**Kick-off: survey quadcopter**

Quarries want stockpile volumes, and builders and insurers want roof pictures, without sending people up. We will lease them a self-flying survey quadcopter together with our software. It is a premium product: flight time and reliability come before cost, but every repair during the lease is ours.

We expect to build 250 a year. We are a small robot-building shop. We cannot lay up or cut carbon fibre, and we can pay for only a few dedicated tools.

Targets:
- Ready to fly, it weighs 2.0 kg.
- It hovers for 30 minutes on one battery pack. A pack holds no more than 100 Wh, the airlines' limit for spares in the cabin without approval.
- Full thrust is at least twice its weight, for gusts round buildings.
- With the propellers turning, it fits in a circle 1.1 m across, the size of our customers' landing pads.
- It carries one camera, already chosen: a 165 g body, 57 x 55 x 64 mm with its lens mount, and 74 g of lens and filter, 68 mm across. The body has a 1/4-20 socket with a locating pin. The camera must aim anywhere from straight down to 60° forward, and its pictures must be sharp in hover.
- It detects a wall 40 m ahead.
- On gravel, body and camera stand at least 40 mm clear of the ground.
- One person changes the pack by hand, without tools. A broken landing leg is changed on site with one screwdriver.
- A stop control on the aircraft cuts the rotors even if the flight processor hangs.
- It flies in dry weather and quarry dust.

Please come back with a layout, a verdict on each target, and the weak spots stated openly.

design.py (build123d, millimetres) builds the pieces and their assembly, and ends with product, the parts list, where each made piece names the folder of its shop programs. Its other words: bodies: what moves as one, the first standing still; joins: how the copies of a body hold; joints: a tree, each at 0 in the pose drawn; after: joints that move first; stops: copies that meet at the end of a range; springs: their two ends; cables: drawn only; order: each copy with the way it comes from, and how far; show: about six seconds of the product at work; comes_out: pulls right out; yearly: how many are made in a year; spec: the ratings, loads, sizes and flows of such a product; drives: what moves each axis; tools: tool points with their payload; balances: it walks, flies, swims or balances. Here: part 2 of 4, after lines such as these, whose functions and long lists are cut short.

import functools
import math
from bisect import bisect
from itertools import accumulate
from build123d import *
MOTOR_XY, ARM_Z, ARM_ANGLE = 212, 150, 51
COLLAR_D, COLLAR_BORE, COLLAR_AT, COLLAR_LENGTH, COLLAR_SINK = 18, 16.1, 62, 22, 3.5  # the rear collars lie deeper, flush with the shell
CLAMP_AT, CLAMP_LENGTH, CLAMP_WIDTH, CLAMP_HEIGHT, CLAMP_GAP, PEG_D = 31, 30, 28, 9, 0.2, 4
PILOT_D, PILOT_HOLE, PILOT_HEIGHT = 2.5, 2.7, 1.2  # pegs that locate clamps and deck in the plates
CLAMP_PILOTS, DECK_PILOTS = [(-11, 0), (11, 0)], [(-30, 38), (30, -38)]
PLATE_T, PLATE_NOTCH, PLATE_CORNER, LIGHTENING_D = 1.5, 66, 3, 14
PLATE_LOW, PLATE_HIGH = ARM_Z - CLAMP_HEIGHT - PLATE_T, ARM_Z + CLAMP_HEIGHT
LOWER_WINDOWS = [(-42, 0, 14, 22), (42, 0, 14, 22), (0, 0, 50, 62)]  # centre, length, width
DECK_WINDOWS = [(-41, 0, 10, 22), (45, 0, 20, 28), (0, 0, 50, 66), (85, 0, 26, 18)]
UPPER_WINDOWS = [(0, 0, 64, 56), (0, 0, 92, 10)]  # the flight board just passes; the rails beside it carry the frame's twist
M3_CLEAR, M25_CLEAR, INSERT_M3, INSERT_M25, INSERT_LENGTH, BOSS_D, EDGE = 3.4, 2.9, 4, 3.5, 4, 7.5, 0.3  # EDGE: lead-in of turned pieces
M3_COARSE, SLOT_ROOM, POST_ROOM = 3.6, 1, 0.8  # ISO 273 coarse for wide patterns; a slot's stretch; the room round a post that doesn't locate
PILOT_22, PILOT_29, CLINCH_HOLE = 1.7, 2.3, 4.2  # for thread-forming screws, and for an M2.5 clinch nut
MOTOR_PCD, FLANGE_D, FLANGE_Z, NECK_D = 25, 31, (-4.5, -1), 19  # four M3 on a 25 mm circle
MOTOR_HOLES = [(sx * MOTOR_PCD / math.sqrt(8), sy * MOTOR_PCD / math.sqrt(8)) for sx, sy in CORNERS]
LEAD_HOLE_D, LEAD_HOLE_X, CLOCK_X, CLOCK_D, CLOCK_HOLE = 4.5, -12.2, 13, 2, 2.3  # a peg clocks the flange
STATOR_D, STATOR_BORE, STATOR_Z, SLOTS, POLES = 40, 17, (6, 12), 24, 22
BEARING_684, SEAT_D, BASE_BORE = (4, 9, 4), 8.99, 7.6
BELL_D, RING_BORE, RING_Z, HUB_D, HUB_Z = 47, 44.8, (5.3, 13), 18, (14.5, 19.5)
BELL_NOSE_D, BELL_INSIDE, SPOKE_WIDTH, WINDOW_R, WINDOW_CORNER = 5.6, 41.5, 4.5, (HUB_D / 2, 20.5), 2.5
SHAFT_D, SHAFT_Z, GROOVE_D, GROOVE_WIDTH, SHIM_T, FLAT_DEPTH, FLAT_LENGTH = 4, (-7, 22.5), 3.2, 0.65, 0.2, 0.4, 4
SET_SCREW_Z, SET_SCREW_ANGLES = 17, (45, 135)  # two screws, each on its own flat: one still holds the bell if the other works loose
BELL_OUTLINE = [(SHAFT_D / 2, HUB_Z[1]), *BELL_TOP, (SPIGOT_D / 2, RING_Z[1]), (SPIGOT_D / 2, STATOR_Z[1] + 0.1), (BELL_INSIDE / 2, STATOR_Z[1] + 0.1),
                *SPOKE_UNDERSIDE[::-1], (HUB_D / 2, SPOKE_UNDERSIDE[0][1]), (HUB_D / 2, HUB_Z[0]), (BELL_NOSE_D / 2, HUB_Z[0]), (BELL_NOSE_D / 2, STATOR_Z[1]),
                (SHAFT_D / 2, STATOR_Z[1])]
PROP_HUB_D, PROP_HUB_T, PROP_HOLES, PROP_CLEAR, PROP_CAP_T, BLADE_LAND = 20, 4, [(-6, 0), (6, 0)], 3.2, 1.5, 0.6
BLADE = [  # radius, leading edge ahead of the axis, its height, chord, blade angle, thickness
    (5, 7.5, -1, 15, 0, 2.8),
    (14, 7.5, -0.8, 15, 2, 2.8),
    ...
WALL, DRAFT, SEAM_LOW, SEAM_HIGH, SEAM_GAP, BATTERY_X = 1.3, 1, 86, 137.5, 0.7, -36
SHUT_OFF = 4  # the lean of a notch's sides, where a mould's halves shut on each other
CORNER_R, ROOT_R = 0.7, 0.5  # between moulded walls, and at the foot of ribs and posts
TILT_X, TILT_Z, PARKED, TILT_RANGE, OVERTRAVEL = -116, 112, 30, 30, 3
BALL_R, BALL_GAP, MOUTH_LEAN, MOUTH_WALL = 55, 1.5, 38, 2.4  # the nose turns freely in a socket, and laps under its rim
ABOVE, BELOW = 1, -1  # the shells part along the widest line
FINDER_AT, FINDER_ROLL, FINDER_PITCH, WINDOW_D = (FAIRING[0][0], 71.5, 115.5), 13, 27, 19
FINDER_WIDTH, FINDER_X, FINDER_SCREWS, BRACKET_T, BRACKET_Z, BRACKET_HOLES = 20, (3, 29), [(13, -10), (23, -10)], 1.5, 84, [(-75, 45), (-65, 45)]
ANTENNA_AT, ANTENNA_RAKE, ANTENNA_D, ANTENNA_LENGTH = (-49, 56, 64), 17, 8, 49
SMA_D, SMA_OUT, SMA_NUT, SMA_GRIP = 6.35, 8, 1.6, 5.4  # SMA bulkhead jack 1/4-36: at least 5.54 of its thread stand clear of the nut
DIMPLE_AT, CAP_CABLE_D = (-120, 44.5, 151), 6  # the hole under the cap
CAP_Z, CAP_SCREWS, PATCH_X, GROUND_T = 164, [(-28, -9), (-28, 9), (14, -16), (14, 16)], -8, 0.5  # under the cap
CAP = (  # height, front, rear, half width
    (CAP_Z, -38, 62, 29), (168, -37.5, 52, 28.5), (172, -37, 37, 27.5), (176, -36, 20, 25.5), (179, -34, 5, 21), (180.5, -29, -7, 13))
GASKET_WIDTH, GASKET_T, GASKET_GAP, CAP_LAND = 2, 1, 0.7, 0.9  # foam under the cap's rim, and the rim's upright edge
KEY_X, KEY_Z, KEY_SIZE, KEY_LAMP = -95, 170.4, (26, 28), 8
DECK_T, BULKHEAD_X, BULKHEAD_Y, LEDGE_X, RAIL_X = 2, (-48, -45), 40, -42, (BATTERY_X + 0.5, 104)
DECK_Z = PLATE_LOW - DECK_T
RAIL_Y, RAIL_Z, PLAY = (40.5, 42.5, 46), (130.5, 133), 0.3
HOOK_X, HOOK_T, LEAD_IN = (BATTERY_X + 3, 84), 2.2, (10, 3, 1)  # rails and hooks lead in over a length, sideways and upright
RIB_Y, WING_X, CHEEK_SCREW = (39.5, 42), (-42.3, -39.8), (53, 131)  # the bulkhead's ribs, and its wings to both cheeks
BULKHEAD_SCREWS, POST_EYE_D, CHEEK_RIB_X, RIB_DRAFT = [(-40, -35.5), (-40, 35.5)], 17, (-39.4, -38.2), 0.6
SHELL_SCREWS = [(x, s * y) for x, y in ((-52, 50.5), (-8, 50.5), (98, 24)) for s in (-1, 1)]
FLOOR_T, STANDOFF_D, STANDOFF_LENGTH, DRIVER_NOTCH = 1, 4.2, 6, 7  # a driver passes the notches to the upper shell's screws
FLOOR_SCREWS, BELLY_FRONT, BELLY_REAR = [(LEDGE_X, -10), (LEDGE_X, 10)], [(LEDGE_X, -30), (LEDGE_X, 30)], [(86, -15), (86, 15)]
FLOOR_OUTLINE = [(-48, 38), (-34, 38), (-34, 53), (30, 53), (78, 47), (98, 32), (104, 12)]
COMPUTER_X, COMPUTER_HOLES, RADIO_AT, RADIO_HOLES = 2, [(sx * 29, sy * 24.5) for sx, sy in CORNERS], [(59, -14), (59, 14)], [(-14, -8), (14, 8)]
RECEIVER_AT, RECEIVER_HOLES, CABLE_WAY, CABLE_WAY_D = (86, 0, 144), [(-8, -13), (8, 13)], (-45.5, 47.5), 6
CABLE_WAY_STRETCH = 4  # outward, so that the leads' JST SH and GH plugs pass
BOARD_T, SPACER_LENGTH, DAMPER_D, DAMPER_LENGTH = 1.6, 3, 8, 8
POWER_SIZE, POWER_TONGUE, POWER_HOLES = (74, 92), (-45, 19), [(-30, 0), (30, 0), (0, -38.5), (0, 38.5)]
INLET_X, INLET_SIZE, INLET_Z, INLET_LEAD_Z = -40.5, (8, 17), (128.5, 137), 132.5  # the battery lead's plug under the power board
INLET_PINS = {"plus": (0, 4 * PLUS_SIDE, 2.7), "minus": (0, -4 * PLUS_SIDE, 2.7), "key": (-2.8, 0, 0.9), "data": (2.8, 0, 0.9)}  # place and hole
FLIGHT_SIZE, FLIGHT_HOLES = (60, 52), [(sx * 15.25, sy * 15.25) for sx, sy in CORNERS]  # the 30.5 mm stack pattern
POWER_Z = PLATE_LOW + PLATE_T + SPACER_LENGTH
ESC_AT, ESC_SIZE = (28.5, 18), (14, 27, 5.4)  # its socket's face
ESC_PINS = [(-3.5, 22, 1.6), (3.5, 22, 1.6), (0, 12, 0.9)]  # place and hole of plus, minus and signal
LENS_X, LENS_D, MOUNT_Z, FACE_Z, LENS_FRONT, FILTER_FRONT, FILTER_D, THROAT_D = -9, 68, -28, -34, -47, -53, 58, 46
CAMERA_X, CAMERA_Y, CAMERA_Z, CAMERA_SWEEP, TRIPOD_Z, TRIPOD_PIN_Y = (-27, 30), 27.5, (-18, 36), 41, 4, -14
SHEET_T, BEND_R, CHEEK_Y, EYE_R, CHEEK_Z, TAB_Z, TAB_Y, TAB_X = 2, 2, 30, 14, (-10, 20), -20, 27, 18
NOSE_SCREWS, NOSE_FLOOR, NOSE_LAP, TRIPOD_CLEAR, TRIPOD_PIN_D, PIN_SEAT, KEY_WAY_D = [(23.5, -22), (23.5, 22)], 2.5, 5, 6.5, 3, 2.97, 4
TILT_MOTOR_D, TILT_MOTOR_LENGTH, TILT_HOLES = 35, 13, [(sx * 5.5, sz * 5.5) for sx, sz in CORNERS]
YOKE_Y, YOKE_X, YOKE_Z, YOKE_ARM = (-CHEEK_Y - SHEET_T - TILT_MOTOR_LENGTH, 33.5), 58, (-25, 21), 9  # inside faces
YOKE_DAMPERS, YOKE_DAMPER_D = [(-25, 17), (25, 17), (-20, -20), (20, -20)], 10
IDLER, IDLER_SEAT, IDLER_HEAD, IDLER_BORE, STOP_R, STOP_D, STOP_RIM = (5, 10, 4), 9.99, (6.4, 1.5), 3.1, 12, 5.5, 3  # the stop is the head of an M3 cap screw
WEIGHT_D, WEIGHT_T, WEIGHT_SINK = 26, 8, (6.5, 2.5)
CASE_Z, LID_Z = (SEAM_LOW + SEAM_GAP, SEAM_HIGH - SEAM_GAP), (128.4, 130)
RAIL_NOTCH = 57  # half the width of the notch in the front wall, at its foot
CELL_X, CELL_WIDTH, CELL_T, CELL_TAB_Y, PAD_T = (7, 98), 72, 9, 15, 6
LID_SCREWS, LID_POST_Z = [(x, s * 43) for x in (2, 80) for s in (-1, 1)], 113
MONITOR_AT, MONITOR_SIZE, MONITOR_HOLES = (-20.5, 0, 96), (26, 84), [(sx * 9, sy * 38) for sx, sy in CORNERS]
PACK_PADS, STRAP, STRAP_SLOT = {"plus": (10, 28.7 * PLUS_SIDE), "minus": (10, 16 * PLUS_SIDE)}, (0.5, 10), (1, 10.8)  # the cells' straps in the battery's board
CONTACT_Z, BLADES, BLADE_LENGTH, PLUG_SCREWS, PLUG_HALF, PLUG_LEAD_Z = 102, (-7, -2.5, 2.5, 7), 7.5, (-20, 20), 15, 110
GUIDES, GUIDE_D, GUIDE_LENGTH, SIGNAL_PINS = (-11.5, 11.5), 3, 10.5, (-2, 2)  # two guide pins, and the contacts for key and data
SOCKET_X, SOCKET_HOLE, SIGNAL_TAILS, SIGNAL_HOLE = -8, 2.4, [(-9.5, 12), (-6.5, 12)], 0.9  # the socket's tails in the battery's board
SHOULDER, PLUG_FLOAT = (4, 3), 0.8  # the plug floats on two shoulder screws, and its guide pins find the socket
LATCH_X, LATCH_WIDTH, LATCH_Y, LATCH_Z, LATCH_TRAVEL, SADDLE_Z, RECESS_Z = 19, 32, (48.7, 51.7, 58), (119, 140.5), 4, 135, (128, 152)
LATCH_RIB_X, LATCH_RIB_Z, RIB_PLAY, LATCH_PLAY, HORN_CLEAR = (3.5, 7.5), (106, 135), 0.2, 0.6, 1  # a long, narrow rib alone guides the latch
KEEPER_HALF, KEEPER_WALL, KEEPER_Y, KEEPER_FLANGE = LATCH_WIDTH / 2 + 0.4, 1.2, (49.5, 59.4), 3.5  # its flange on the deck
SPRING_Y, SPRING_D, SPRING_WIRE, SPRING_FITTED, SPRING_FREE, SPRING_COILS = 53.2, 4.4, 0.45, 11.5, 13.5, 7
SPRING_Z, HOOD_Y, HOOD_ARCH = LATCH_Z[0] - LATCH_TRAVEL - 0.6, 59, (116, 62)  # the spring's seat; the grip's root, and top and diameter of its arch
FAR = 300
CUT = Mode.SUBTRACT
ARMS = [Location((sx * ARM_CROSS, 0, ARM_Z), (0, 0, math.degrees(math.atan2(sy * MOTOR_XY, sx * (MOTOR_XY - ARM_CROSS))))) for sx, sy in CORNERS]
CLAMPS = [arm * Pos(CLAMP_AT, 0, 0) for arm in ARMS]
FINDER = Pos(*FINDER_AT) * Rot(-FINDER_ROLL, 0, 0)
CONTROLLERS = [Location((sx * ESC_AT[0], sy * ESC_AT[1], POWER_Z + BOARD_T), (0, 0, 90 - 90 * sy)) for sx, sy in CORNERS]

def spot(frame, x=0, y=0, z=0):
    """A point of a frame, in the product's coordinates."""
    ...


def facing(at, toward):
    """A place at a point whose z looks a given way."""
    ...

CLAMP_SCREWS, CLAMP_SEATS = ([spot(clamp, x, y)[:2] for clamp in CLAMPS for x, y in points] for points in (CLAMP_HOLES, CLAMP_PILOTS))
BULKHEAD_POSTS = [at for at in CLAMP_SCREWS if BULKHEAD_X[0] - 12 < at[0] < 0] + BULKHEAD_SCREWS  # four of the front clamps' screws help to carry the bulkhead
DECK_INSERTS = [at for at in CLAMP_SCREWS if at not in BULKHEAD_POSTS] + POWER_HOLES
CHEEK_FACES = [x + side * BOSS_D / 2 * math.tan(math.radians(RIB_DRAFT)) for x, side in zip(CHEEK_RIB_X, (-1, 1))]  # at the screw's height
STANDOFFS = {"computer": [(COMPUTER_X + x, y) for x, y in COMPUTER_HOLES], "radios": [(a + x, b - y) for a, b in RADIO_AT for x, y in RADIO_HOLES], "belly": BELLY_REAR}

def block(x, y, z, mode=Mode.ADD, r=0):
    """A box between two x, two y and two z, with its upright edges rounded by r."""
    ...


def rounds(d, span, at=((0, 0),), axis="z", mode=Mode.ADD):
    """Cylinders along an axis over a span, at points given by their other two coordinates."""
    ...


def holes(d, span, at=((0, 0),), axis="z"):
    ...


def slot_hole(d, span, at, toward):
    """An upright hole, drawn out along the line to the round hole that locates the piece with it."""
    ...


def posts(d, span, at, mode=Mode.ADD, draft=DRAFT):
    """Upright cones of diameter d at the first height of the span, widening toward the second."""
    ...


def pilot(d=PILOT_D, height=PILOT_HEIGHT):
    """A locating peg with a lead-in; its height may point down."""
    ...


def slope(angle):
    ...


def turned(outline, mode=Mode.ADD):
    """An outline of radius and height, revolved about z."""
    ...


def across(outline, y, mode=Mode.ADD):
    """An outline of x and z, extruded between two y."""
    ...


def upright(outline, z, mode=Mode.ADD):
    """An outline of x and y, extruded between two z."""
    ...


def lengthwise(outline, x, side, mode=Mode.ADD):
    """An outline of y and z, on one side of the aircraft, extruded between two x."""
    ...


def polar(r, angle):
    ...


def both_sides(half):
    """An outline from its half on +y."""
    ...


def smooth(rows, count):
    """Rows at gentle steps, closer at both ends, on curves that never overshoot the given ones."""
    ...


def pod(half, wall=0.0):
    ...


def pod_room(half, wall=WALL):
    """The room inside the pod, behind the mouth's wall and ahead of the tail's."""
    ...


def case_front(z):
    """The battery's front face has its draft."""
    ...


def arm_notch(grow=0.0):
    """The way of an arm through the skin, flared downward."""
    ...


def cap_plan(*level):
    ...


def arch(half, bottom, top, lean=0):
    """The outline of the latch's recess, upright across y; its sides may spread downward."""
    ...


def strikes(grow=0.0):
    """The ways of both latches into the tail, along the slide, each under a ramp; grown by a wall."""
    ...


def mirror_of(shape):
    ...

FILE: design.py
def plate_outline():
    """Both centre plates reach to the outer ends of the four clamps."""
    rear = [spot(CLAMPS[1], CLAMP_LENGTH / 2, s * CLAMP_WIDTH / 2)[:2] for s in (1, -1)]
    rear.append((PLATE_NOTCH, rear[1][1] - (rear[1][0] - PLATE_NOTCH) * slope(ARM_ANGLE)))
    with BuildSketch() as outline:
        Polygon(*both_sides([*((-x, y) for x, y in rear[::-1]), *map(tuple, rear)])[::-1], align=None)
        fillet(outline.vertices(), PLATE_CORNER)
    return outline.sketch


def openings(windows):
    """Windows, and a lightening hole between the screws of each clamp."""
    holes(LIGHTENING_D, (0, FAR), [spot(clamp)[:2] for clamp in CLAMPS])
    for x, y, length, width in windows:
        block((x - length / 2, x + length / 2), (y - width / 2, y + width / 2), FAR, CUT, r=PLATE_CORNER)


def make_lower_plate():
    with BuildPart() as plate:
        extrude(plate_outline(), PLATE_T, dir=(0, 0, 1))
        openings(LOWER_WINDOWS)
        holes(M3_COARSE, (0, PLATE_T), CLAMP_SCREWS + POWER_HOLES + BULKHEAD_SCREWS)
        holes(PILOT_HOLE, (0, PLATE_T), CLAMP_SEATS + DECK_PILOTS[1:])
        slot_hole(PILOT_HOLE, (0, PLATE_T), *DECK_PILOTS)
    return plate.part


def make_upper_plate():
    with BuildPart() as plate:
        extrude(plate_outline(), PLATE_T, dir=(0, 0, 1))
        openings(UPPER_WINDOWS)
        holes(M3_CLEAR, (0, PLATE_T), CLAMP_SCREWS)
        holes(PILOT_HOLE, (0, PLATE_T), CLAMP_SEATS)
    return plate.part


def led_in(section, side, xs, nose):
    """A section of y and z that runs between two x; toward the second it changes into its nose over the lead-in's length."""
    start, end = xs
    wire = lambda x, points: Wire.make_polygon([(x, side * y, z) for y, z in points])
    add(Solid.make_loft([wire(start, section), wire(end - math.copysign(LEAD_IN[0], end - start), section), wire(end, nose)], ruled=True))


def rail_section(inward=0.0, lower=0.0):
    web, neck, lip = (y - inward for y in RAIL_Y)
    low, high = RAIL_Z[0] + lower / 2, RAIL_Z[1] - lower
    return [(web, DECK_Z), (web, low), (lip, low), (lip, high), (neck, high), (neck, DECK_Z)]


def make_battery_tray():
    """The deck over the battery, with its rails; its ears close the skin under the rear arms."""
    with BuildPart() as ears:
        add([arm * arm_notch(-0.25) for arm in ARMS[1:3]])
        block(FAR, FAR, (DECK_Z + 0.1, ARM_Z - 3), Mode.INTERSECT)
        add(pod(ABOVE), mode=Mode.INTERSECT)
        with Locations(*ARMS[1:3]):
            holes(COLLAR_D + 2 * PLAY, (0, 120), axis="x")
        with BuildPart(mode=CUT):
            add(pod_room(ABOVE))
            block(FAR, FAR, (0, PLATE_LOW - 0.1), CUT)
    with BuildPart() as roofs:
        add(strikes(1.5))
        block(FAR, FAR, (0, DECK_Z), CUT)
        with Locations(*ARMS[1:3]):
            holes(COLLAR_D + 2 * PLAY + 0.2, (0, 120), axis="x")
    with BuildPart() as tray:
        block((-58, BATTERY_X), 56.5, (DECK_Z, PLATE_LOW))
        block((BATTERY_X, FAR), FAR, (DECK_Z, PLATE_LOW))
        add(roofs.part)
        add(pod_room(ABOVE, WALL + PLAY), mode=Mode.INTERSECT)
        extrude(Pos(0, 0, DECK_Z) * plate_outline(), DECK_T, dir=(0, 0, 1))
        rounds(POST_EYE_D, (DECK_Z, PLATE_LOW), BULKHEAD_POSTS)
        add(ears.part)
        add(strikes(), mode=CUT)
        openings(DECK_WINDOWS)
        rounds(BOSS_D, (DECK_Z - 3, DECK_Z), DECK_INSERTS)
        for side in (-1, 1):
            # Rails, drawn in and thinned at their rear ends; the notch whose rear edge takes the latch's load
            led_in(rail_section(), side, RAIL_X, rail_section(*LEAD_IN[1:]))
            half = KEEPER_HALF + KEEPER_WALL + 0.1
            block((LATCH_X - half, LATCH_X + half), (side * (KEEPER_Y[0] - 0.1), side * FAR), (DECK_Z, PLATE_LOW), CUT)
            with BuildSketch(Plane.XY.offset(DECK_Z)), Locations((CABLE_WAY[0], side * (CABLE_WAY[1] + CABLE_WAY_STRETCH / 2))):
                SlotCenterToCenter(CABLE_WAY_STRETCH, CABLE_WAY_D, rotation=90)
            extrude(amount=DECK_T, mode=CUT)
        with Locations(*((x, y, PLATE_LOW) for x, y in DECK_PILOTS)):
            pilot()
        receiver = [(RECEIVER_AT[0] + x, y) for x, y in RECEIVER_HOLES]
        rounds(5, (PLATE_LOW, RECEIVER_AT[2]), receiver)
        holes(PILOT_22, (DECK_Z, RECEIVER_AT[2]), receiver)
        holes(INSERT_M3, (DECK_Z - 3, PLATE_LOW), DECK_INSERTS)
        holes(M3_COARSE, (DECK_Z, PLATE_LOW), SHELL_SCREWS)
        # A hole and a slot locate the bulkhead; its other four posts pass freely
        holes(BOSS_D + PLAY, (DECK_Z, PLATE_LOW), BULKHEAD_SCREWS[1:])
        slot_hole(BOSS_D + PLAY, (DECK_Z, PLATE_LOW), *BULKHEAD_SCREWS)
        holes(BOSS_D + POST_ROOM, (DECK_Z, PLATE_LOW), [at for at in BULKHEAD_POSTS if at not in BULKHEAD_SCREWS])
    return tray.part


def make_bulkhead():
    """It carries camera and battery plug, and holds the belly at its foot and by both cheeks; its posts pass through the deck."""
    (front, rear), (cheek_y, cheek_z) = BULKHEAD_X, CHEEK_SCREW
    with BuildPart() as bulkhead:
        block(BULKHEAD_X, BULKHEAD_Y, (SEAM_LOW, DECK_Z))
        block((front, LEDGE_X + 4), BULKHEAD_Y, (SEAM_LOW, SEAM_LOW + 7))
        block(BULKHEAD_X, 17, (TILT_Z - 2, TILT_Z + 20), CUT)
        holes(15, BULKHEAD_X, [(side * 29, TILT_Z + 0.5) for side in (-1, 1)], "x")
        rounds(BOSS_D, (front - 3, front), [(y, CONTACT_Z) for y in PLUG_SCREWS], "x")
        for side in (-1, 1):
            # Ribs whose rear edges stop the battery, the arms to the outer posts, and the wings
            across([(front - 1, SEAM_LOW), (case_front(SEAM_LOW), SEAM_LOW), (case_front(DECK_Z), DECK_Z), (front - 6.5, DECK_Z), (front - 6.5, DECK_Z - 20)],
                   (side * RIB_Y[0], side * RIB_Y[1]))
            block((front - 10, BATTERY_X), (side * (BULKHEAD_Y - 6), side * RIB_Y[1]), (DECK_Z - 3, DECK_Z))
            block((front - 6.5, front), (side * (BULKHEAD_Y - 5), side * BULKHEAD_Y), (DECK_Z - 8, DECK_Z))
            block((rear, LEDGE_X + 4), (side * 14.5, side * 25.5), (SEAM_LOW + 2, SEAM_LOW + 7), CUT)
            lengthwise([(BULKHEAD_Y, DECK_Z), (cheek_y + 3.2, DECK_Z), (cheek_y + 3.2, cheek_z - 4), (BULKHEAD_Y, cheek_z - 24)], WING_X, side)
            with Locations(facing((CHEEK_FACES[0], side * cheek_y, cheek_z), (-1, 0, 0))):
                turned([(INSERT_M3 / 2, 0), (BOSS_D / 2 - EDGE, 0), (BOSS_D / 2, EDGE), (BOSS_D / 2, INSERT_LENGTH + 1), (INSERT_M3 / 2, INSERT_LENGTH + 1)])
                holes(INSERT_M3, (0, INSERT_LENGTH + 1))
        for x, y in BULKHEAD_POSTS:
            with Locations((x, y, 0)):
                turned([(0, DECK_Z - 3), (BOSS_D / 2, DECK_Z - 3), (BOSS_D / 2, PLATE_LOW - EDGE), (BOSS_D / 2 - EDGE, PLATE_LOW), (0, PLATE_LOW)])
        holes(INSERT_M3, (DECK_Z - 3, PLATE_LOW), BULKHEAD_POSTS)
        holes(INSERT_M3, (SEAM_LOW, SEAM_LOW + 7), FLOOR_SCREWS + BELLY_FRONT)
        holes(INSERT_M3, (front - 3, rear), [(y, CONTACT_Z) for y in PLUG_SCREWS], "x")
        holes(M3_CLEAR, BULKHEAD_X, [(y, TILT_Z + z) for y, z in YOKE_DAMPERS], "x")
    return bulkhead.part


def floor_outline():
    with BuildSketch() as outline:
        Polygon(*both_sides(FLOOR_OUTLINE)[::-1], align=None)
        fillet(outline.vertices(), 4)
        for d, points in ((M3_CLEAR, FLOOR_SCREWS + BELLY_FRONT), (STANDOFF_D, sum(STANDOFFS.values(), []))):
            with Locations(*points):
                Circle(d / 2, mode=CUT)
        for (x, y), outward in zip(SHELL_SCREWS[2:], (-90, 90, 0, 0)):
            with Locations(Location((x, y), outward)), Locations((DRIVER_NOTCH / 2, 0)):
                SlotOverall(2 * DRIVER_NOTCH, DRIVER_NOTCH, mode=CUT)
    return outline.sketch


def make_bay_floor():
    with BuildPart() as floor:
        extrude(floor_outline(), FLOOR_T, dir=(0, 0, 1))
    return floor.part


def ground_outline():
    with BuildSketch() as outline:
        Polygon(*both_sides([(-34, 13), (-22, 24.5), (12, 24.5), (21, 19)])[::-1], align=None)
        fillet(outline.vertices(), 5)
        with Locations(*CAP_SCREWS):
            Circle(1.25, mode=CUT)
        Circle(CAP_CABLE_D / 2, mode=CUT)
    return outline.sketch


def make_ground_plane():
    with BuildPart() as plane:
        extrude(ground_outline(), GROUND_T, dir=(0, 0, 1))
    return plane.part


# ---- Motors and propellers

STATOR_SEAT = STATOR_BORE - 0.04  # room for the glue
BASE_SIDE = [(STATOR_SEAT / 2 - EDGE, STATOR_Z[1]), (STATOR_SEAT / 2, STATOR_Z[1] - EDGE), (STATOR_SEAT / 2, STATOR_Z[0]), (NECK_D / 2, STATOR_Z[0]),
             (NECK_D / 2, FLANGE_Z[1]), (FLANGE_D / 2, FLANGE_Z[1]), (FLANGE_D / 2, FLANGE_Z[0] + EDGE), (FLANGE_D / 2 - EDGE, FLANGE_Z[0])]
BEARING_SEAT = [(SEAT_D / 2 + EDGE, 0), (SEAT_D / 2, EDGE), (SEAT_D / 2, BEARING_684[2]), (BASE_BORE / 2, BEARING_684[2])]  # radius and depth
GROOVE_TOP = FLANGE_Z[0] - SHIM_T


def make_motor_base():
    with BuildPart() as base:
        turned([*BASE_SIDE, *((r, FLANGE_Z[0] + depth) for r, depth in BEARING_SEAT), *((r, STATOR_Z[1] - depth) for r, depth in BEARING_SEAT[::-1])])
        holes(3, FLANGE_Z, MOTOR_HOLES)
        holes(LEAD_HOLE_D, FLANGE_Z, [(LEAD_HOLE_X, 0)])
        holes(CLOCK_HOLE, FLANGE_Z, [(CLOCK_X, 0)])
    return base.part


def bell_windows():
    """The four openings between the bell's spokes."""
    with BuildSketch() as windows:
        Circle(WINDOW_R[1])
        Circle(WINDOW_R[0], mode=CUT)
        Rectangle(BELL_D, SPOKE_WIDTH, mode=CUT)
        Rectangle(SPOKE_WIDTH, BELL_D, mode=CUT)
        fillet(windows.vertices(), WINDOW_CORNER)
    return windows.sketch


def make_motor_bell():
    with BuildPart() as bell:
        turned(BELL_OUTLINE)
        extrude(bell_windows(), HUB_Z[1] + 1, dir=(0, 0, 1), mode=CUT)
        holes(3, HUB_Z, PROP_HOLES)
        with Locations(*(Rot(0, 0, angle) for angle in SET_SCREW_ANGLES)):
            holes(2.5, (0, WINDOW_R[0] + 1), [(0, SET_SCREW_Z)], "x")
    return bell.part


def make_motor_shaft():
    r, (low, high) = SHAFT_D / 2, SHAFT_Z
    with BuildPart() as shaft:
        turned([(0, low), (r - EDGE, low), (r, low + EDGE), (r, GROOVE_TOP - GROOVE_WIDTH), (GROOVE_D / 2, GROOVE_TOP - GROOVE_WIDTH), (GROOVE_D / 2, GROOVE_TOP),
                (r, GROOVE_TOP), (r, high - EDGE), (r - EDGE, high), (0, high)])
        for flat in (((r - FLAT_DEPTH, r), r), (r, (r - FLAT_DEPTH, r))):
            block(*flat, (SET_SCREW_Z - FLAT_LENGTH / 2, SET_SCREW_Z + FLAT_LENGTH / 2), CUT)
    return shaft.part


def make_stator_core():
    with BuildPart() as core:
        with BuildSketch(Plane.XY.offset(STATOR_Z[0])):
            Circle(STATOR_D / 2)
            Circle(STATOR_D / 2 - 1, mode=CUT)
            with PolarLocations(STATOR_D / 2, SLOTS, 180 / SLOTS):
                Rectangle(3, 1.2, mode=CUT)
            with PolarLocations(15, SLOTS):
                Rectangle(9, 1.4)
            Circle(11.5)
            Circle(STATOR_BORE / 2, mode=CUT)
        extrude(amount=STATOR_Z[1] - STATOR_Z[0])
    return core.part


def make_stator_winding():
    with BuildPart() as winding:
        with PolarLocations(0, SLOTS):
            block((12.2, 18.7), 1.5, (STATOR_Z[0] - 0.9, STATOR_Z[1] + 0.9))
        turned([(11.2, STATOR_Z[0] - 0.8), (12.6, STATOR_Z[0] - 0.8), (12.6, STATOR_Z[0] - 0.1), (11.2, STATOR_Z[0] - 0.1)])
        with PolarLocations(0, SLOTS):
            block((12, 19), 0.7, STATOR_Z, CUT)
    return winding.part


def make_magnet_ring():
    with BuildPart() as rotor:
        turned([(RING_BORE / 2, RING_Z[0]), (BELL_D / 2 - 0.3, RING_Z[0]), (BELL_D / 2, RING_Z[0] + 0.3), (BELL_D / 2, RING_Z[1]), (RING_BORE / 2, RING_Z[1])])
        with PolarLocations(0, POLES):
            block((STATOR_D / 2 + 0.4, RING_BORE / 2 + 0.1), 2.4, STATOR_Z)
    return rotor.part


def chord_height(row, y):
    """The height of a blade's chord line; a clockwise blade along +x leads toward -y."""
    return row[2] - (y + row[1]) * slope(row[4])


def blade_section(row):
    """A flat-bottomed aerofoil with a small land at both edges."""
    x, lead, _, chord, angle, thick = row
    width, land = chord * math.cos(math.radians(angle)), BLADE_LAND / 2
    shares = ((0, 0), (0.06, 0.5), (0.16, 0.85), (0.32, 1), (0.55, 0.85), (0.8, 0.45), (1, 0))
    upper, lower = ([Vector(x, y := f * width - lead, chord_height(row, y) + side * land + bulge * t * (thick - BLADE_LAND)) for f, t in shares]
                    for side, bulge in ((1, 0.92), (-1, -0.08)))
    steps = [f ** 0.8 for f, _ in shares]
    return Wire([Edge.make_spline(upper, parameters=steps), Edge.make_line(upper[-1], lower[-1]), Edge.make_spline(lower, parameters=steps),
                 Edge.make_line(lower[0], upper[0])])


BLADE_STATIONS = smooth(BLADE, 22)


def make_propeller_cw():
    with BuildPart() as prop:
        top = PROP_HUB_T / 2
        turned([(0, -top), (PROP_HUB_D / 2 - 0.05, -top), (PROP_HUB_D / 2, -1), (PROP_HUB_D / 2 - 0.1, top), (0, top)])
        with PolarLocations(0, 2):
            add(Solid.make_loft([blade_section(row) for row in BLADE_STATIONS]))
        holes(SHAFT_D + 0.1, (-top, top))
        holes(PROP_CLEAR, (-top, top), PROP_HOLES)
    return prop.part


def make_propeller_ccw():
    with BuildPart() as prop:
        add(mirror_of(make_propeller_cw()))
    return prop.part


def prop_cap_outline():
    with BuildSketch() as outline:
        Circle(PROP_HUB_D / 2)
        with Locations(*PROP_HOLES):
            Circle(PROP_CLEAR / 2, mode=CUT)
    return outline.sketch


def make_propeller_cap():
    with BuildPart() as cap:
        extrude(prop_cap_outline(), PROP_CAP_T, dir=(0, 0, 1))
    return cap.part


# ---- Camera mount

def channel(back, sides, front):
    """The section of a bent channel: the inside of its back and of both sides, open toward -x."""
    with BuildSketch() as section:
        for grow, mode in ((SHEET_T, Mode.ADD), (0, CUT)):
            with Locations(((back + front - 20) / 2, sum(sides) / 2)):
                RectangleRounded(back - front + 20 + 2 * grow, sides[1] - sides[0] + 2 * grow, BEND_R + grow, mode=mode)
        with Locations((front, 0)):
            Rectangle(FAR, FAR, align=(Align.MAX, Align.CENTER), mode=CUT)
    return section.sketch


def cheek_outline():
    """A cheek of the cradle as seen along the tilt axis, on to its back."""
    with BuildSketch() as outline:
        Circle(EYE_R)
        with Locations((0, -STOP_R)):
            Circle(4.5)
        Polygon(polar(EYE_R, -100), (8, -EYE_R), (20, CHEEK_Z[0]), (CAMERA_X[1] + SHEET_T, CHEEK_Z[0]), (CAMERA_X[1] + SHEET_T, CHEEK_Z[1]), (20, CHEEK_Z[1]),
                polar(EYE_R, 106), align=None)
        with Locations((17.5, 4)):
            Circle(4.5, mode=CUT)
    return outline.sketch


def tab_outline():
    """The cradle's tab under the camera, which the nose is screwed to."""
    with BuildSketch() as outline:
        with Locations((TAB_X, 0)):
            RectangleRounded(FAR, 2 * TAB_Y, 3, align=(Align.MIN, Align.CENTER))
        with Locations((LENS_X, 0)):
            Circle(30, mode=CUT)
    return outline.sketch


def make_cradle():
    back = CAMERA_X[1]
    with BuildPart() as tab:
        extrude(Plane.XZ * channel(back, (TAB_Z, FAR / 3), TAB_X), TAB_Y, both=True)
        block(FAR, FAR, (CHEEK_Z[0], FAR), CUT)
        extrude(tab_outline(), FAR, both=True, mode=Mode.INTERSECT)
    with BuildPart() as cradle:
        extrude(channel(back, (-CHEEK_Y, CHEEK_Y), -EYE_R - 1), 30, both=True)
        extrude(Plane.XZ * cheek_outline(), 50, both=True, mode=Mode.INTERSECT)
        add(tab.part)
        holes(TRIPOD_CLEAR, (back, back + SHEET_T), [(0, TRIPOD_Z)], "x")  # 1/4-20 tripod screw
        holes(PIN_SEAT, (back, back + SHEET_T), [(TRIPOD_PIN_Y, TRIPOD_Z)], "x")
        holes(CLINCH_HOLE, (TAB_Z - SHEET_T, TAB_Z), NOSE_SCREWS)
        holes(M25_CLEAR, (-CHEEK_Y - SHEET_T, 0), TILT_HOLES, "y")
        holes(KEY_WAY_D, (0, CHEEK_Y + SHEET_T), TILT_HOLES, "y")  # the key reaches the motor's screws through these
        holes(3, (0, CHEEK_Y + SHEET_T), [(0, 0), (0, -STOP_R)], "y")
    return cradle.part


def yoke_arm_outline():
    """An arm of the yoke as seen along the tilt axis: it leaves the nose through the middle of its opening."""
    rise, half, top = MOUTH_LEAN, YOKE_ARM / 2, YOKE_Z[1]
    slant = lambda z, side: ((z - side * half / math.cos(math.radians(rise))) / slope(rise), z)
    with BuildSketch() as outline:
        Polygon(polar(half, rise + 90), polar(half, rise - 90), slant(top - YOKE_ARM, -1), (YOKE_X + SHEET_T, top - YOKE_ARM), (YOKE_X + SHEET_T, top),
                slant(top, 1), align=None)
        fillet(outline.vertices().filter_by(lambda v: 10 < v.X < 40), 4)
        Circle(EYE_R)
    return outline.sketch


def stop_slot(rim=0.0):
    """The slot whose ends stop the camera just beyond its travel; with a rim, the lobe that it lies in."""
    with BuildSketch() as slot:
        SlotArc(Edge.make_three_point_arc(*(polar(STOP_R, -90 - PARKED + k * (TILT_RANGE + OVERTRAVEL - 1)) for k in (-1, 0, 1))), STOP_D + 0.4 + 2 * rim)
    return slot.sketch


def yoke_back_outline():
    """The yoke's back below its arms, with a gusset under the long left one, as y and z."""
    with BuildSketch() as outline:
        with Locations((0, sum(YOKE_Z) / 2)):
            RectangleRounded(62, YOKE_Z[1] - YOKE_Z[0], 5)
        under = YOKE_Z[1] - YOKE_ARM
        Polygon((YOKE_Y[0] + 5, under), (-30, -10), (-30, under), align=None)
    return outline.sketch


def yoke_window():
    with BuildSketch() as window:
        RectangleRounded(36, 27, 5)
    return window.sketch


def make_yoke():
    with BuildPart() as yoke:
        extrude(channel(YOKE_X, YOKE_Y, -EYE_R - 1), 30, both=True)
        extrude(Plane.XZ * yoke_arm_outline(), 60, both=True, mode=Mode.INTERSECT)
        extrude(Plane.XZ.offset(-YOKE_Y[1]) * stop_slot(STOP_RIM), SHEET_T, dir=(0, 1, 0))
        extrude(Plane.YZ.offset(YOKE_X) * yoke_back_outline(), SHEET_T, dir=(1, 0, 0))
        extrude(Plane.YZ.offset(YOKE_X) * yoke_window(), SHEET_T, dir=(1, 0, 0), mode=CUT)
        holes(3, (YOKE_X, YOKE_X + SHEET_T), YOKE_DAMPERS, "x")
        holes(M25_CLEAR, (-60, 0), TILT_HOLES, "y")
        holes(IDLER_SEAT, (0, 60), axis="y")
        extrude(Plane.XZ * stop_slot(), 60, dir=(0, 1, 0), mode=CUT)
    return yoke.part


IDLER_LENGTH = YOKE_Y[1] + SHEET_T + 1 - CHEEK_Y - SHEET_T


def make_idler_pin():
    with BuildPart() as pin:
        r, head, top = IDLER[0] / 2, IDLER_HEAD[0] / 2, IDLER_LENGTH + IDLER_HEAD[1]
        turned([(0, 0), (r - EDGE, 0), (r, EDGE), (r, IDLER_LENGTH), (head, IDLER_LENGTH), (head, top), (0, top)])
        holes(IDLER_BORE, (0, top))
    return pin.part


WEIGHT_SIDE = [(WEIGHT_D / 2 - 1, WEIGHT_T), (WEIGHT_D / 2, WEIGHT_T - 1), (WEIGHT_D / 2, 0)]


def make_balance_weight():
    with BuildPart() as weight:
        turned([(0, WEIGHT_T), *WEIGHT_SIDE, (0, 0)])
        holes(M3_CLEAR, (0, WEIGHT_T))
        holes(WEIGHT_SINK[0], (WEIGHT_T - WEIGHT_SINK[1], WEIGHT_T))
    return weight.part


BRACKET_X, BRACKET_TOE, BRACKET_TOP = (FINDER_X[0] + 5, FINDER_X[1] - 1), BRACKET_HOLES[0][1] - 4, FINDER_SCREWS[0][1] + 5
BRACKET_FACE = spot(FINDER, 0, -FINDER_WIDTH / 2, BRACKET_TOP)[1:]
BRACKET_HEEL = BRACKET_FACE[0] - (BRACKET_FACE[1] - BRACKET_Z) * slope(FINDER_ROLL)

def make_finder_bracket():
    inner = spot(FINDER, 0, -FINDER_WIDTH / 2 - BRACKET_T, BRACKET_TOP)[1:]
    inner_heel = inner[0] - (inner[1] - BRACKET_Z - BRACKET_T) * slope(FINDER_ROLL)
    with BuildPart() as bracket:
        with BuildSketch(Plane.YZ.offset(FINDER_AT[0] + BRACKET_X[0])) as section:
            Polygon((BRACKET_TOE, BRACKET_Z), (BRACKET_HEEL, BRACKET_Z), tuple(BRACKET_FACE), tuple(inner), (inner_heel, BRACKET_Z + BRACKET_T),
                    (BRACKET_TOE, BRACKET_Z + BRACKET_T), align=None)
            for corner, radius in (((BRACKET_HEEL, BRACKET_Z), 2 * BRACKET_T), ((inner_heel, BRACKET_Z + BRACKET_T), BRACKET_T)):
                fillet(section.vertices().sort_by_distance(corner)[0], radius)
        extrude(amount=BRACKET_X[1] - BRACKET_X[0])
        holes(M25_CLEAR, (BRACKET_Z, BRACKET_Z + BRACKET_T), BRACKET_HOLES)
        with Locations(FINDER):
            holes(M25_CLEAR, (-FINDER_WIDTH / 2 - 2, 0), FINDER_SCREWS, "y")
    return bracket.part


# ---- Battery

CASE_FLOOR = CASE_Z[0] + WALL
SOCKET_WINDOW = ((BATTERY_X - 1, BATTERY_X + 2.3), PLUG_HALF + PLAY, (MONITOR_AT[2] + BOARD_T - PLAY, CONTACT_Z + 4.7))
LATCH_SPAN = (LATCH_X - LATCH_WIDTH / 2 - LATCH_PLAY, LATCH_X + LATCH_WIDTH / 2 + LATCH_PLAY)


def grip_hollow(grow=0.0):
    """The hollow under the right grip."""
    with BuildPart() as hollow:
        for z, half, corner, middle in ((121.5 + grow, 13.5, 1.7, 2.5), (105, 17.6, 4.6, 8.2)):
            with BuildSketch(Plane.XY.offset(z)):
                with BuildLine():
                    ends = [(LATCH_X + side * (half + grow), HOOD_Y + corner + grow) for side in (-1, 1)]
                    ThreePointArc(ends[0], (LATCH_X, HOOD_Y + middle + grow), ends[1])
                    Polyline(ends[1], (ends[1][0], HOOD_Y - 2), (ends[0][0], HOOD_Y - 2), ends[0])
                make_face()
        loft()
    return hollow.part


def grip_arch(mode):
    rounds(HOOD_ARCH[1], (50, 110), [(LATCH_X, HOOD_ARCH[0] - HOOD_ARCH[1] / 2)], "y", mode)


def grip_hood():
    """The hood under the right latch, which a finger hooks under while the thumb presses."""
    hollow = grip_hollow()
    with BuildPart() as hood:
        for z, half, proud in ((RECESS_Z[0] - 0.5, 18, 1.3), (120, 19.5, 4.7), (109, 21.5, 8.4)):
            with BuildSketch(Plane.XY.offset(z)):
                with BuildLine():
                    Spline(*((LATCH_X + along * half, HOOD_Y + out * proud) for along, out in ((-1, 0), (-0.7, 0.8), (0, 1), (0.7, 0.8), (1, 0))))
                    Line((LATCH_X + half, HOOD_Y), (LATCH_X - half, HOOD_Y))
                make_face()
        loft()
        grip_arch(CUT)
        add(hollow, mode=CUT)
    return hood.part


def case_outline(inset, top):
    """The battery case seen from the side, as far as its front and floor bound it."""
    low = CASE_Z[0] + inset
    return [(case_front(low) + inset, low), (FAR, low), (FAR, top), (case_front(top) + inset, top)]


def case_notches(mode):
    """The rails pass over the front wall, the rim's front corners are chamfered, and a window shows each latch."""
    lengthwise([(s * (RAIL_NOTCH + rise * slope(SHUT_OFF)), LID_Z[1] + rise) for s, rise in ((-1, 0), (1, 0), (1, 20), (-1, 20))], (-100, BATTERY_X + 3), 1, mode)
    across([(BATTERY_X - 1, CASE_Z[1] - 2.5), (BATTERY_X + 2.5, CASE_Z[1] + 1), (BATTERY_X - 1.5, CASE_Z[1] + 1)], 100, mode)
    for side in (-1, 1):
        add(Solid.extrude(Face(Wire.make_polygon([(LATCH_X + s * (LATCH_WIDTH / 2 + 1 + rise * slope(2 * DRAFT)), side * 55, RECESS_Z[0] + rise)
                                                  for s, rise in ((-1, 0), (1, 0), (1, 20), (-1, 20))])), (0, side * 55, 0)), mode=mode)


def make_battery_case():
    hood = grip_hood()
    with BuildPart() as inside:
        add(pod_room(BELOW))
        across(case_outline(WALL, CASE_Z[1] + 5), 100, Mode.INTERSECT)
        fillet(inside.edges().filter_by_position(Axis.Z, 0, CASE_Z[1]), CORNER_R)
    with BuildPart() as fittings:  # posts for lid and board, and ribs round the cells
        root, monitor = CASE_Z[0] + WALL / 2, [(MONITOR_AT[0] + x, y) for x, y in MONITOR_HOLES]
        posts(8.4, (LID_POST_Z, root), LID_SCREWS)
        posts(4.6, (MONITOR_AT[2], root), monitor)
        holes(PILOT_22, (CASE_FLOOR, MONITOR_AT[2]), monitor)
        with BuildSketch(Plane.XY.offset(root)):
            for side in (-1, 1):
                for x, y, length, width in ((22, CELL_WIDTH / 2 + 1, 16, 1.6), (64, CELL_WIDTH / 2 + 1, 16, 1.6), (CELL_X[0] - 1, 29, 1.6, 8),
                                            (CELL_X[1] + 10.2, 12, 20, 1.6)):
                    with Locations((x, side * y)):
                        Rectangle(length, width)
        extrude(amount=20, taper=0.7)
        add(pod_room(BELOW, WALL / 2), mode=Mode.INTERSECT)
    with BuildPart() as case:
        add(pod(BELOW))
        across(case_outline(0, CASE_Z[1]), 100, Mode.INTERSECT)
        add(inside.part, mode=CUT)
        add(fittings.part)
        fillet(case.edges(Select.NEW), ROOT_R)
        add([hood, mirror_of(hood)])
        case_notches(CUT)
        posts(6, (LID_POST_Z - 2, CASE_Z[0] - 1), LID_SCREWS, CUT)
        holes(3.2, (LID_POST_Z - 2, LID_POST_Z), LID_SCREWS)
        block(*SOCKET_WINDOW, CUT)
    return case.part


def hook_section(outward=0.0, higher=0.0):
    tip, root = (y + PLAY + outward for y in RAIL_Y[1:])
    return [(root, LID_Z[1]), (root + 2, LID_Z[1]), (root + 2, RAIL_Z[1] + HOOK_T), (tip, RAIL_Z[1] + HOOK_T), (tip, RAIL_Z[1] + higher), (root, RAIL_Z[1] + higher)]


def make_battery_lid():
    slot, back = (LATCH_X + LATCH_RIB_X[0] - RIB_PLAY, LATCH_X + LATCH_RIB_X[1] + RIB_PLAY), LATCH_Y[0] - PLAY
    with BuildPart() as lid:
        block((case_front(LID_Z[0]) + WALL + PLAY, FAR), FAR, LID_Z)
        for side in (-1, 1):
            block((LATCH_SPAN[0] - 1.3, LATCH_SPAN[1] + 1.3), (side * (back - 1.3), side * 70), (SPRING_Z - 1.2, LID_Z[0]))
        add(pod_room(BELOW, WALL + PLAY), mode=Mode.INTERSECT)
        fillet(lid.faces().sort_by(Axis.X)[0].edges().sort_by(SortBy.LENGTH)[:2], CORNER_R)
        for side in (-1, 1):
            # Hooks that hang on the tray's rails, flared at their noses
            led_in(hook_section(), side, HOOK_X[::-1], hook_section(*LEAD_IN[1:]))
            # The latch's pocket, the cheeks that guide its rib above and below it, and the spring's seat
            block((slot[0] - 2, slot[1] + 2), (side * (back - 1.3), side * (LATCH_Y[1] - PLAY)), LATCH_RIB_Z)
            block(LATCH_SPAN, (side * back, side * FAR), (LATCH_Z[0] - LATCH_TRAVEL, LID_Z[0]), CUT)
            block(LATCH_SPAN, (side * (LATCH_Y[1] - PLAY), side * FAR), LID_Z, CUT)
            block(slot, (side * back, side * FAR), (0, FAR), CUT)
            block((LATCH_X - SPRING_D / 2 - PLAY, LATCH_X + SPRING_D / 2 + PLAY), (side * (SPRING_Y - SPRING_D / 2 - PLAY), side * FAR), (SPRING_Z, LATCH_Z[0]), CUT, r=2)
        block((BATTERY_X + 8, CELL_X[1]), CELL_WIDTH / 2, (LID_Z[1] - 0.5, LID_Z[1]), CUT, r=5)  # recess for the label
        rounds(6.4, (LID_POST_Z, LID_Z[0]), LID_SCREWS)
        holes(PILOT_29, (LID_POST_Z, LID_Z[1]), LID_SCREWS)
    return lid.part


def make_latch_right():
    """A slider with a finger saddle; its front horn rides down the strike, its rear horn catches."""
    half, (low, high), catch = LATCH_WIDTH / 2, LATCH_Z, KEEPER_HALF - HORN_CLEAR
    with BuildPart() as latch:
        with BuildSketch(Plane.XZ.offset(-LATCH_Y[2])):
            with BuildLine():
                Polyline((half - 3, high), (catch, high), (catch, LID_Z[1]), (half, LID_Z[1]), (half, low), (-half, low), (-half, high - 1.5), (2 - half, high), (3 - half, high))
                ThreePointArc((3 - half, high), (0, SADDLE_Z), (half - 3, high))
            make_face()
        extrude(amount=LATCH_Y[2] - LATCH_Y[1], dir=(0, -1, 0))
        block(half, LATCH_Y[:2], (low, LID_Z[0]))
        block(LATCH_RIB_X, LATCH_Y[:2], LATCH_RIB_Z)
        holes(SPRING_D + 0.5, (low, SPRING_Z + SPRING_FITTED), [(0, SPRING_Y)])
    return latch.part


def make_latch_left():
    with BuildPart() as latch:
        add(mirror_of(make_latch_right()))
    return latch.part


def make_latch_keeper():
    """It stands in the deck's notch, a little above the deck's underside, and is bonded on by its flange."""
    half, (inner, outer), foot = KEEPER_HALF + KEEPER_WALL, KEEPER_Y, DECK_Z + PLAY
    with BuildPart() as keeper:
        extrude(Pos(0, inner, 0) * arch(half, foot, RECESS_Z[1]), outer - inner, dir=(0, 1, 0))
        chamfer(keeper.edges().filter_by(Axis.Y).group_by(Axis.Z)[0], 0.5)
        block(half + KEEPER_FLANGE, (inner - KEEPER_FLANGE, outer - 1.5), (PLATE_LOW, PLATE_LOW + KEEPER_WALL))
        extrude(Pos(0, inner + KEEPER_WALL, 0) * arch(KEEPER_HALF, foot - 1, RECESS_Z[1] - KEEPER_WALL), outer - inner, dir=(0, 1, 0), mode=CUT)
    return keeper.part


def make_latch_spring():
    return sleeve(SPRING_D - 2 * SPRING_WIRE, SPRING_D, SPRING_FITTED)


def pad_outline():
    with BuildSketch() as outline:
        RectangleRounded(CELL_X[1] - CELL_X[0] - 10, CELL_WIDTH - 10, 4)
    return outline.sketch


def make_cell_pad():
    with BuildPart() as pad:
        extrude(pad_outline(), PAD_T, dir=(0, 0, 1))
    return pad.part


# ---- Circuit boards

def board_outline(size, screws, d):
    with BuildSketch() as outline:
        RectangleRounded(*size, 2)
        with Locations(*screws):
            Circle(d / 2, mode=CUT)
    return outline.sketch


def power_outline():
    with BuildSketch() as outline:
        x, y = POWER_SIZE[0] / 2, POWER_SIZE[1] / 2
        Polygon(*both_sides([(POWER_TONGUE[0], POWER_TONGUE[1] / 2), (-x, POWER_TONGUE[1] / 2 + 3), (-x, y), (x, y)])[::-1], align=None)
        fillet(outline.vertices(), 2)
        with Locations(*POWER_HOLES, *FLIGHT_HOLES):
            Circle(1.6, mode=CUT)
    return outline.sketch


def make_power_board():
    with BuildPart() as board:
        extrude(power_outline(), BOARD_T, dir=(0, 0, 1))
        for x, y, d in ESC_PINS:
            holes(d, (0, BOARD_T), [spot(place, x, y)[:2] for place in CONTROLLERS])
        for x, y, d in INLET_PINS.values():
            holes(d, (0, BOARD_T), [(INLET_X + x, y)])
    return board.part


def make_flight_board():
    with BuildPart() as board:
        extrude(board_outline(FLIGHT_SIZE, FLIGHT_HOLES, 3.2), BOARD_T, dir=(0, 0, 1))
    return board.part


def make_battery_board():
    with BuildPart() as board:
        extrude(board_outline(MONITOR_SIZE, MONITOR_HOLES, 2.7), BOARD_T, dir=(0, 0, 1))
        holes(SOCKET_HOLE, (0, BOARD_T), [(SOCKET_X, y) for y in BLADES])
        holes(SIGNAL_HOLE, (0, BOARD_T), SIGNAL_TAILS)
        with BuildSketch(), Locations(*PACK_PADS.values()):
            SlotOverall(*STRAP_SLOT[::-1], rotation=90)
        extrude(amount=BOARD_T, mode=CUT)
    return board.part


# ---- Bought units

def make_camera():
    (x0, x1), (z0, z1) = CAMERA_X, CAMERA_Z
    with BuildPart() as camera:
        block(CAMERA_X, CAMERA_Y, CAMERA_Z, r=7)
        rounds(2 * CAMERA_SWEEP, (-FAR, FAR), axis="y", mode=Mode.INTERSECT)
        with Locations((LENS_X, 0, 0)):
            # Bayonet of 46 mm throat and 18 mm flange distance
            rounds(58, (MOUNT_Z, z0))
            turned([(0, MOUNT_Z), (THROAT_D / 2 + 0.4, MOUNT_Z), (THROAT_D / 2, MOUNT_Z + 0.4), (THROAT_D / 2, MOUNT_Z + 3), (25.2, MOUNT_Z + 3), (25.2, MOUNT_Z + 5.5),
                    (0, MOUNT_Z + 5.5)], CUT)
            with PolarLocations(0, 3, 60):
                block((20, 24.2), 7, (MOUNT_Z, MOUNT_Z + 4), CUT)
            block(7.8, 11.8, (MOUNT_Z, MOUNT_Z + 18), CUT)
        holes(6.35, (x1 - 6.5, x1), [(0, TRIPOD_Z)], "x")  # 1/4-20 tripod socket
        holes(TRIPOD_PIN_D + 0.1, (x1 - 4.5, x1), [(TRIPOD_PIN_Y, TRIPOD_Z)], "x")
        holes(3, (z1 - 6, z1))
        block((x1 - 2, x1 + 2), 6, (CHEEK_Z[1] + 2, CHEEK_Z[1] + 5))
    return camera.part


def make_lens():
    r = LENS_D / 2
    with BuildPart() as lens:
        turned([(0, MOUNT_Z + 5), (THROAT_D / 2 - 0.05, MOUNT_Z + 5), (THROAT_D / 2 - 0.05, MOUNT_Z), (r - 1, MOUNT_Z), (r - 1, -37), (r - 0.2, -37.5), (r - 0.2, -42.5),
                (r - 0.8, -42.7), (r - 0.8, -43.3), (r, -43.5), (r, LENS_FRONT + 1), (r - 1.5, LENS_FRONT), (FILTER_D / 2, LENS_FRONT), (FILTER_D / 2, LENS_FRONT + 3),
                (22, LENS_FRONT + 3), (12, LENS_FRONT + 6), (0, LENS_FRONT + 3.5)])
        with PolarLocations(0, 3):
            block((20, 24), 6.5, (MOUNT_Z + 3, MOUNT_Z + 4.8))
    return lens.part


def make_filter_ring():
    r = FILTER_D / 2
    with BuildPart() as rim:
        turned([(r - 3, LENS_FRONT + 2.2), (r, LENS_FRONT + 2.2), (r, LENS_FRONT), (r + 1.2, LENS_FRONT), (r + 1.2, FILTER_FRONT + 0.6), (r + 0.6, FILTER_FRONT),
                (r - 1.5, FILTER_FRONT), (r - 3, FILTER_FRONT + 1.5), (r - 3, FILTER_FRONT + 2), (r - 2, FILTER_FRONT + 2), (r - 2, FILTER_FRONT + 3.5),
                (r - 3, FILTER_FRONT + 3.5)])
    return rim.part


def disc(d, t):
    with BuildPart() as part:
        rounds(d, (0, t))
    return part.part


def make_tilt_stator():
    r, length = TILT_MOTOR_D / 2, TILT_MOTOR_LENGTH
    with BuildPart() as stator:
        turned([(0, 0), (r - 0.5, 0), (r, 0.5), (r, 5), (14, 5), (14, length - 5.3), (0, length - 5.3)])
        holes(2.5, (0, 5), TILT_HOLES)
        with Locations(Rot(0, 0, -MOUTH_LEAN)):
            block((r - 2, r + 2), 4, (0.5, 4))
    return stator.part


def make_tilt_rotor():
    r, length = TILT_MOTOR_D / 2, TILT_MOTOR_LENGTH
    with BuildPart() as rotor:
        turned([(0, length), (r - 0.5, length), (r, length - 0.5), (r, 5.4), (14.05, 5.4), (14.05, length - 5.25), (0, length - 5.25)])
        holes(2.5, (length - 4.8, length), TILT_HOLES)
    return rotor.part


def module(x, y, screws=(), d=2.7, parts=(), t=BOARD_T):
    """A bought board: its half sizes, screw holes, and the blocks that stand on it."""
    with BuildPart() as board:
        block(x, y, (0, t), r=2)
        for xs, ys, high in parts:
            block(xs, ys, (t, t + high))
        if screws:
            holes(d, (0, t), screws)
    return board.part


def make_computer():
    return module(32.5, 28, COMPUTER_HOLES, parts=[((-14, 14), (-14, 14), 3), ((-31, -26), (-19, -9), 4), ((-31, -26), (-6, 6), 4), ((-31, -26), (9, 19), 4),
                                                   ((26, 31), (-18, -10), 4), ((26, 31), (10, 18), 4), ((-8, 8), (16, 27), 1.8)])


def make_radio():
    return module(17, 12, RADIO_HOLES, parts=[((-9, 9), (-9, 9), 2.5), ((-16, -12), (-3, 4), 3.5), ((12, 15), (-9, -6), 1.5)])


def make_receiver():
    return module(12, 17, RECEIVER_HOLES, 2.5, [((-4, 10), (-9, 8), 2.5), ((-11, -7), (-8, -1), 3.5), ((-11, -8), (3, 6), 1.5)])


def make_sensor_module():
    return module(6, 6, parts=[((-4, -1), (-1.5, 1.5), 1), ((1.5, 5.5), (-3, 3), 2)], t=1)


def make_patch_antenna():
    return module(12.5, 12.5, parts=[((-9, 9), (-9, 9), 4)], t=4)


def make_power_key():
    with BuildPart() as key:
        block(KEY_SIZE[0] / 2, KEY_SIZE[1] / 2, (0, 1), r=5)
        with Locations((-3, 0, 0)):
            turned([(0, 1), (5.5, 1), (4.5, 1.4), (0, 1.5)])
        # The lamp's windows in the front and side edges
        block((-KEY_SIZE[0], 1 - KEY_SIZE[0] / 2), KEY_LAMP / 2, (0, 1), CUT)
        for side in (-1, 1):
            block(KEY_LAMP / 2, (side * (KEY_SIZE[1] / 2 - 1), side * KEY_SIZE[1]), (0, 1), CUT)
    return key.part


def make_controller():
    width, length, high = ESC_SIZE
    with BuildPart() as esc:
        block(width / 2, (0, length), (0, 1.4), r=1)
        block(width / 2 - 1, (9, length - 2), (1.4, high - 1))
        block(6, (0, 8), (1.4, high + 0.6))
        block(4.6, (0, 5), (2, high), CUT)
        block(0.6, (0, 5), (high, high + 0.6), CUT)  # keyway
    return esc.part


def make_motor_plug():
    with BuildPart() as plug:
        block(4.62, (0, 5), (2, ESC_SIZE[2]))
        block(0.5, (0, 5), (ESC_SIZE[2], ESC_SIZE[2] + 0.5))
        block(5.5, (-6, 0), (1.4, ESC_SIZE[2] + 0.6), r=1)
    return plug.part


def make_rangefinder():
    eyes = [(0, -FINDER_PITCH / 2), (0, FINDER_PITCH / 2)]
    with BuildPart() as finder:
        with BuildSketch(Plane.YZ.offset(FINDER_X[0])):
            SlotCenterToCenter(FINDER_PITCH, FINDER_WIDTH, rotation=90)
        extrude(amount=FINDER_X[1] - FINDER_X[0])
        holes(17, (0, FINDER_X[0] + 2), eyes, "x")
        holes(2.5, (-FINDER_WIDTH / 2, -FINDER_WIDTH / 2 + 6), FINDER_SCREWS, "y")
        block((FINDER_X[1] - 8, FINDER_X[1] - 1), (-FINDER_WIDTH / 2 - 3, 0), (4, 12))
    return finder.part


def make_antenna_jack():
    with BuildPart() as jack:
        with BuildSketch(Plane.XY.offset(2)):
            RegularPolygon(3.95, 6, major_radius=False)
        extrude(amount=2.5)
        rounds(SMA_D, (-SMA_OUT, 2))
        rounds(3, (4.5, 6))
    return jack.part


def make_antenna():
    r, rim = ANTENNA_D / 2, SMA_GRIP - SMA_OUT
    with BuildPart() as whip:
        turned([(SMA_D / 2, rim), (r + 0.3, rim), (r + 0.3, -SMA_OUT - 1), (r, -SMA_OUT - 1.5), (r - 0.3, 2 - ANTENNA_LENGTH), (r - 0.9, 0.6 - ANTENNA_LENGTH),
                (r - 2, -ANTENNA_LENGTH), (0, -ANTENNA_LENGTH), (0, -SMA_OUT), (SMA_D / 2, -SMA_OUT)])
    return whip.part


def make_cell():
    with BuildPart() as cell:
        block(CELL_X, CELL_WIDTH / 2, CELL_T / 2, r=2)
        fillet(cell.faces().filter_by(Axis.Z).edges(), 1)
        for side in (-1, 1):
            block((CELL_X[0] - 4, CELL_X[0]), (side * (CELL_TAB_Y - 6), side * (CELL_TAB_Y + 6)), 0.2)
    return cell.part


def make_battery_socket():
    with BuildPart() as socket:
        block((0, GUIDE_LENGTH + 1.5), PLUG_HALF, 4.4)
        for k, y in enumerate(BLADES):
            top = 3.5 - (k == 1)  # one short blade polarises the pair
            block((0, BLADE_LENGTH + 0.5), (y - 0.6, y + 0.6), (-3.5, top), CUT)
            upright([(0, y - 1.1), (1, y - 0.6), (1, y + 0.6), (0, y + 1.1)], (-3.5, top), CUT)
        for d, depth, places in ((GUIDE_D + 0.2, GUIDE_LENGTH, [(y, 0) for y in GUIDES]), (1.2, BLADE_LENGTH, [(0, z) for z in SIGNAL_PINS])):
            with Locations(*(facing((0, y, z), AFT) for y, z in places)):
                turned([(0, 0), (d / 2 + 0.5, 0), (d / 2, 0.8), (d / 2, depth), (0, depth)], CUT)
    return socket.part


def make_battery_plug():
    depth = BATTERY_X - BULKHEAD_X[1] - PLAY
    tip = depth + BLADE_LENGTH
    with BuildPart() as plug:
        block((0, depth), PLUG_HALF, 6)
        block((2, 7), INLET_SIZE[1] / 2 - 1, (6, PLUG_LEAD_Z - CONTACT_Z + 2.2))  # the leads leave it sideways
        block((0, SHOULDER[1] - 0.2), PLUG_SCREWS[1] + 5, 4.5)
        holes(SHOULDER[0] + 2 * PLUG_FLOAT, (0, SHOULDER[1]), [(y, 0) for y in PLUG_SCREWS], "x")
        for k, y in enumerate(BLADES):
            upright([(x, y + dy) for x, dy in both_sides([(depth, 0.5), (tip - 1.2, 0.5), (tip, 0.15)])], (-3, 3 - (k == 1)))
        for d, length, point, places in ((GUIDE_D, GUIDE_LENGTH, 2.5, [(y, 0) for y in GUIDES]), (1, BLADE_LENGTH - 1.5, 0.5, [(0, z) for z in SIGNAL_PINS])):
            with Locations(*(facing((depth, y, z), AFT) for y, z in places)):
                turned([(0, 0), (d / 2, 0), (d / 2, length - point), (0.3, length), (0, length)])
    return plug.part


def make_inlet_socket():
    x, y = (size / 2 for size in INLET_SIZE)
    with BuildPart() as socket:
        block(x, y, (INLET_Z[1], POWER_Z), r=1)
        block(x - 1, y - 1, (INLET_Z[1], POWER_Z - 1.5), CUT)
        block(1, (y - 1, y), (INLET_Z[1], POWER_Z - 1.5), CUT)  # keyway
    return socket.part


def make_inlet_plug():
    x, y = (size / 2 for size in INLET_SIZE)
    with BuildPart() as plug:
        block(x, y - 1, INLET_Z, r=1)
        block(x - 0.98, y - 1.1, (INLET_Z[1], POWER_Z - 2))
        block(0.9, (0, y - 0.2), (INLET_Z[1], POWER_Z - 2))
    return plug.part


def grommet(d, bore, length):
    """A soft bush for a hole of diameter d, with its collar below z = 0."""
    with BuildPart() as bush:
        turned([(bore / 2, -0.6), (d / 2 + 0.45, -0.6), (d / 2 + 0.45, 0), (d / 2, 0), (d / 2, length - EDGE), (d / 2 - 0.2, length), (bore / 2, length)])
    return bush.part


def damper(d):
    r = d / 2
    with BuildPart() as mount:
        turned([(0, -4), (1.5, -4), (1.5, 0), (r, 0), (r, 1.5), (r - 0.6, 3), (r - 0.6, DAMPER_LENGTH - 3), (r, DAMPER_LENGTH - 1.5), (r, DAMPER_LENGTH),
                (1.5, DAMPER_LENGTH), (1.5, DAMPER_LENGTH - 4), (0, DAMPER_LENGTH - 4)])
    return mount.part


def make_cap_gasket():
    with BuildPart() as gasket:
        extrude(Face(cap_plan(*CAP[0])), GASKET_T, dir=(0, 0, 1))
        extrude(Face(cap_plan(*CAP[0], GASKET_WIDTH)), GASKET_T, dir=(0, 0, 1), mode=CUT)
    return gasket.part


def mesh(outline):
    with BuildPart() as gauze:
        with BuildSketch():
            Polygon(*both_sides(outline)[::-1], align=None)
        extrude(amount=0.3, dir=(0, 0, 1))
    return gauze.part
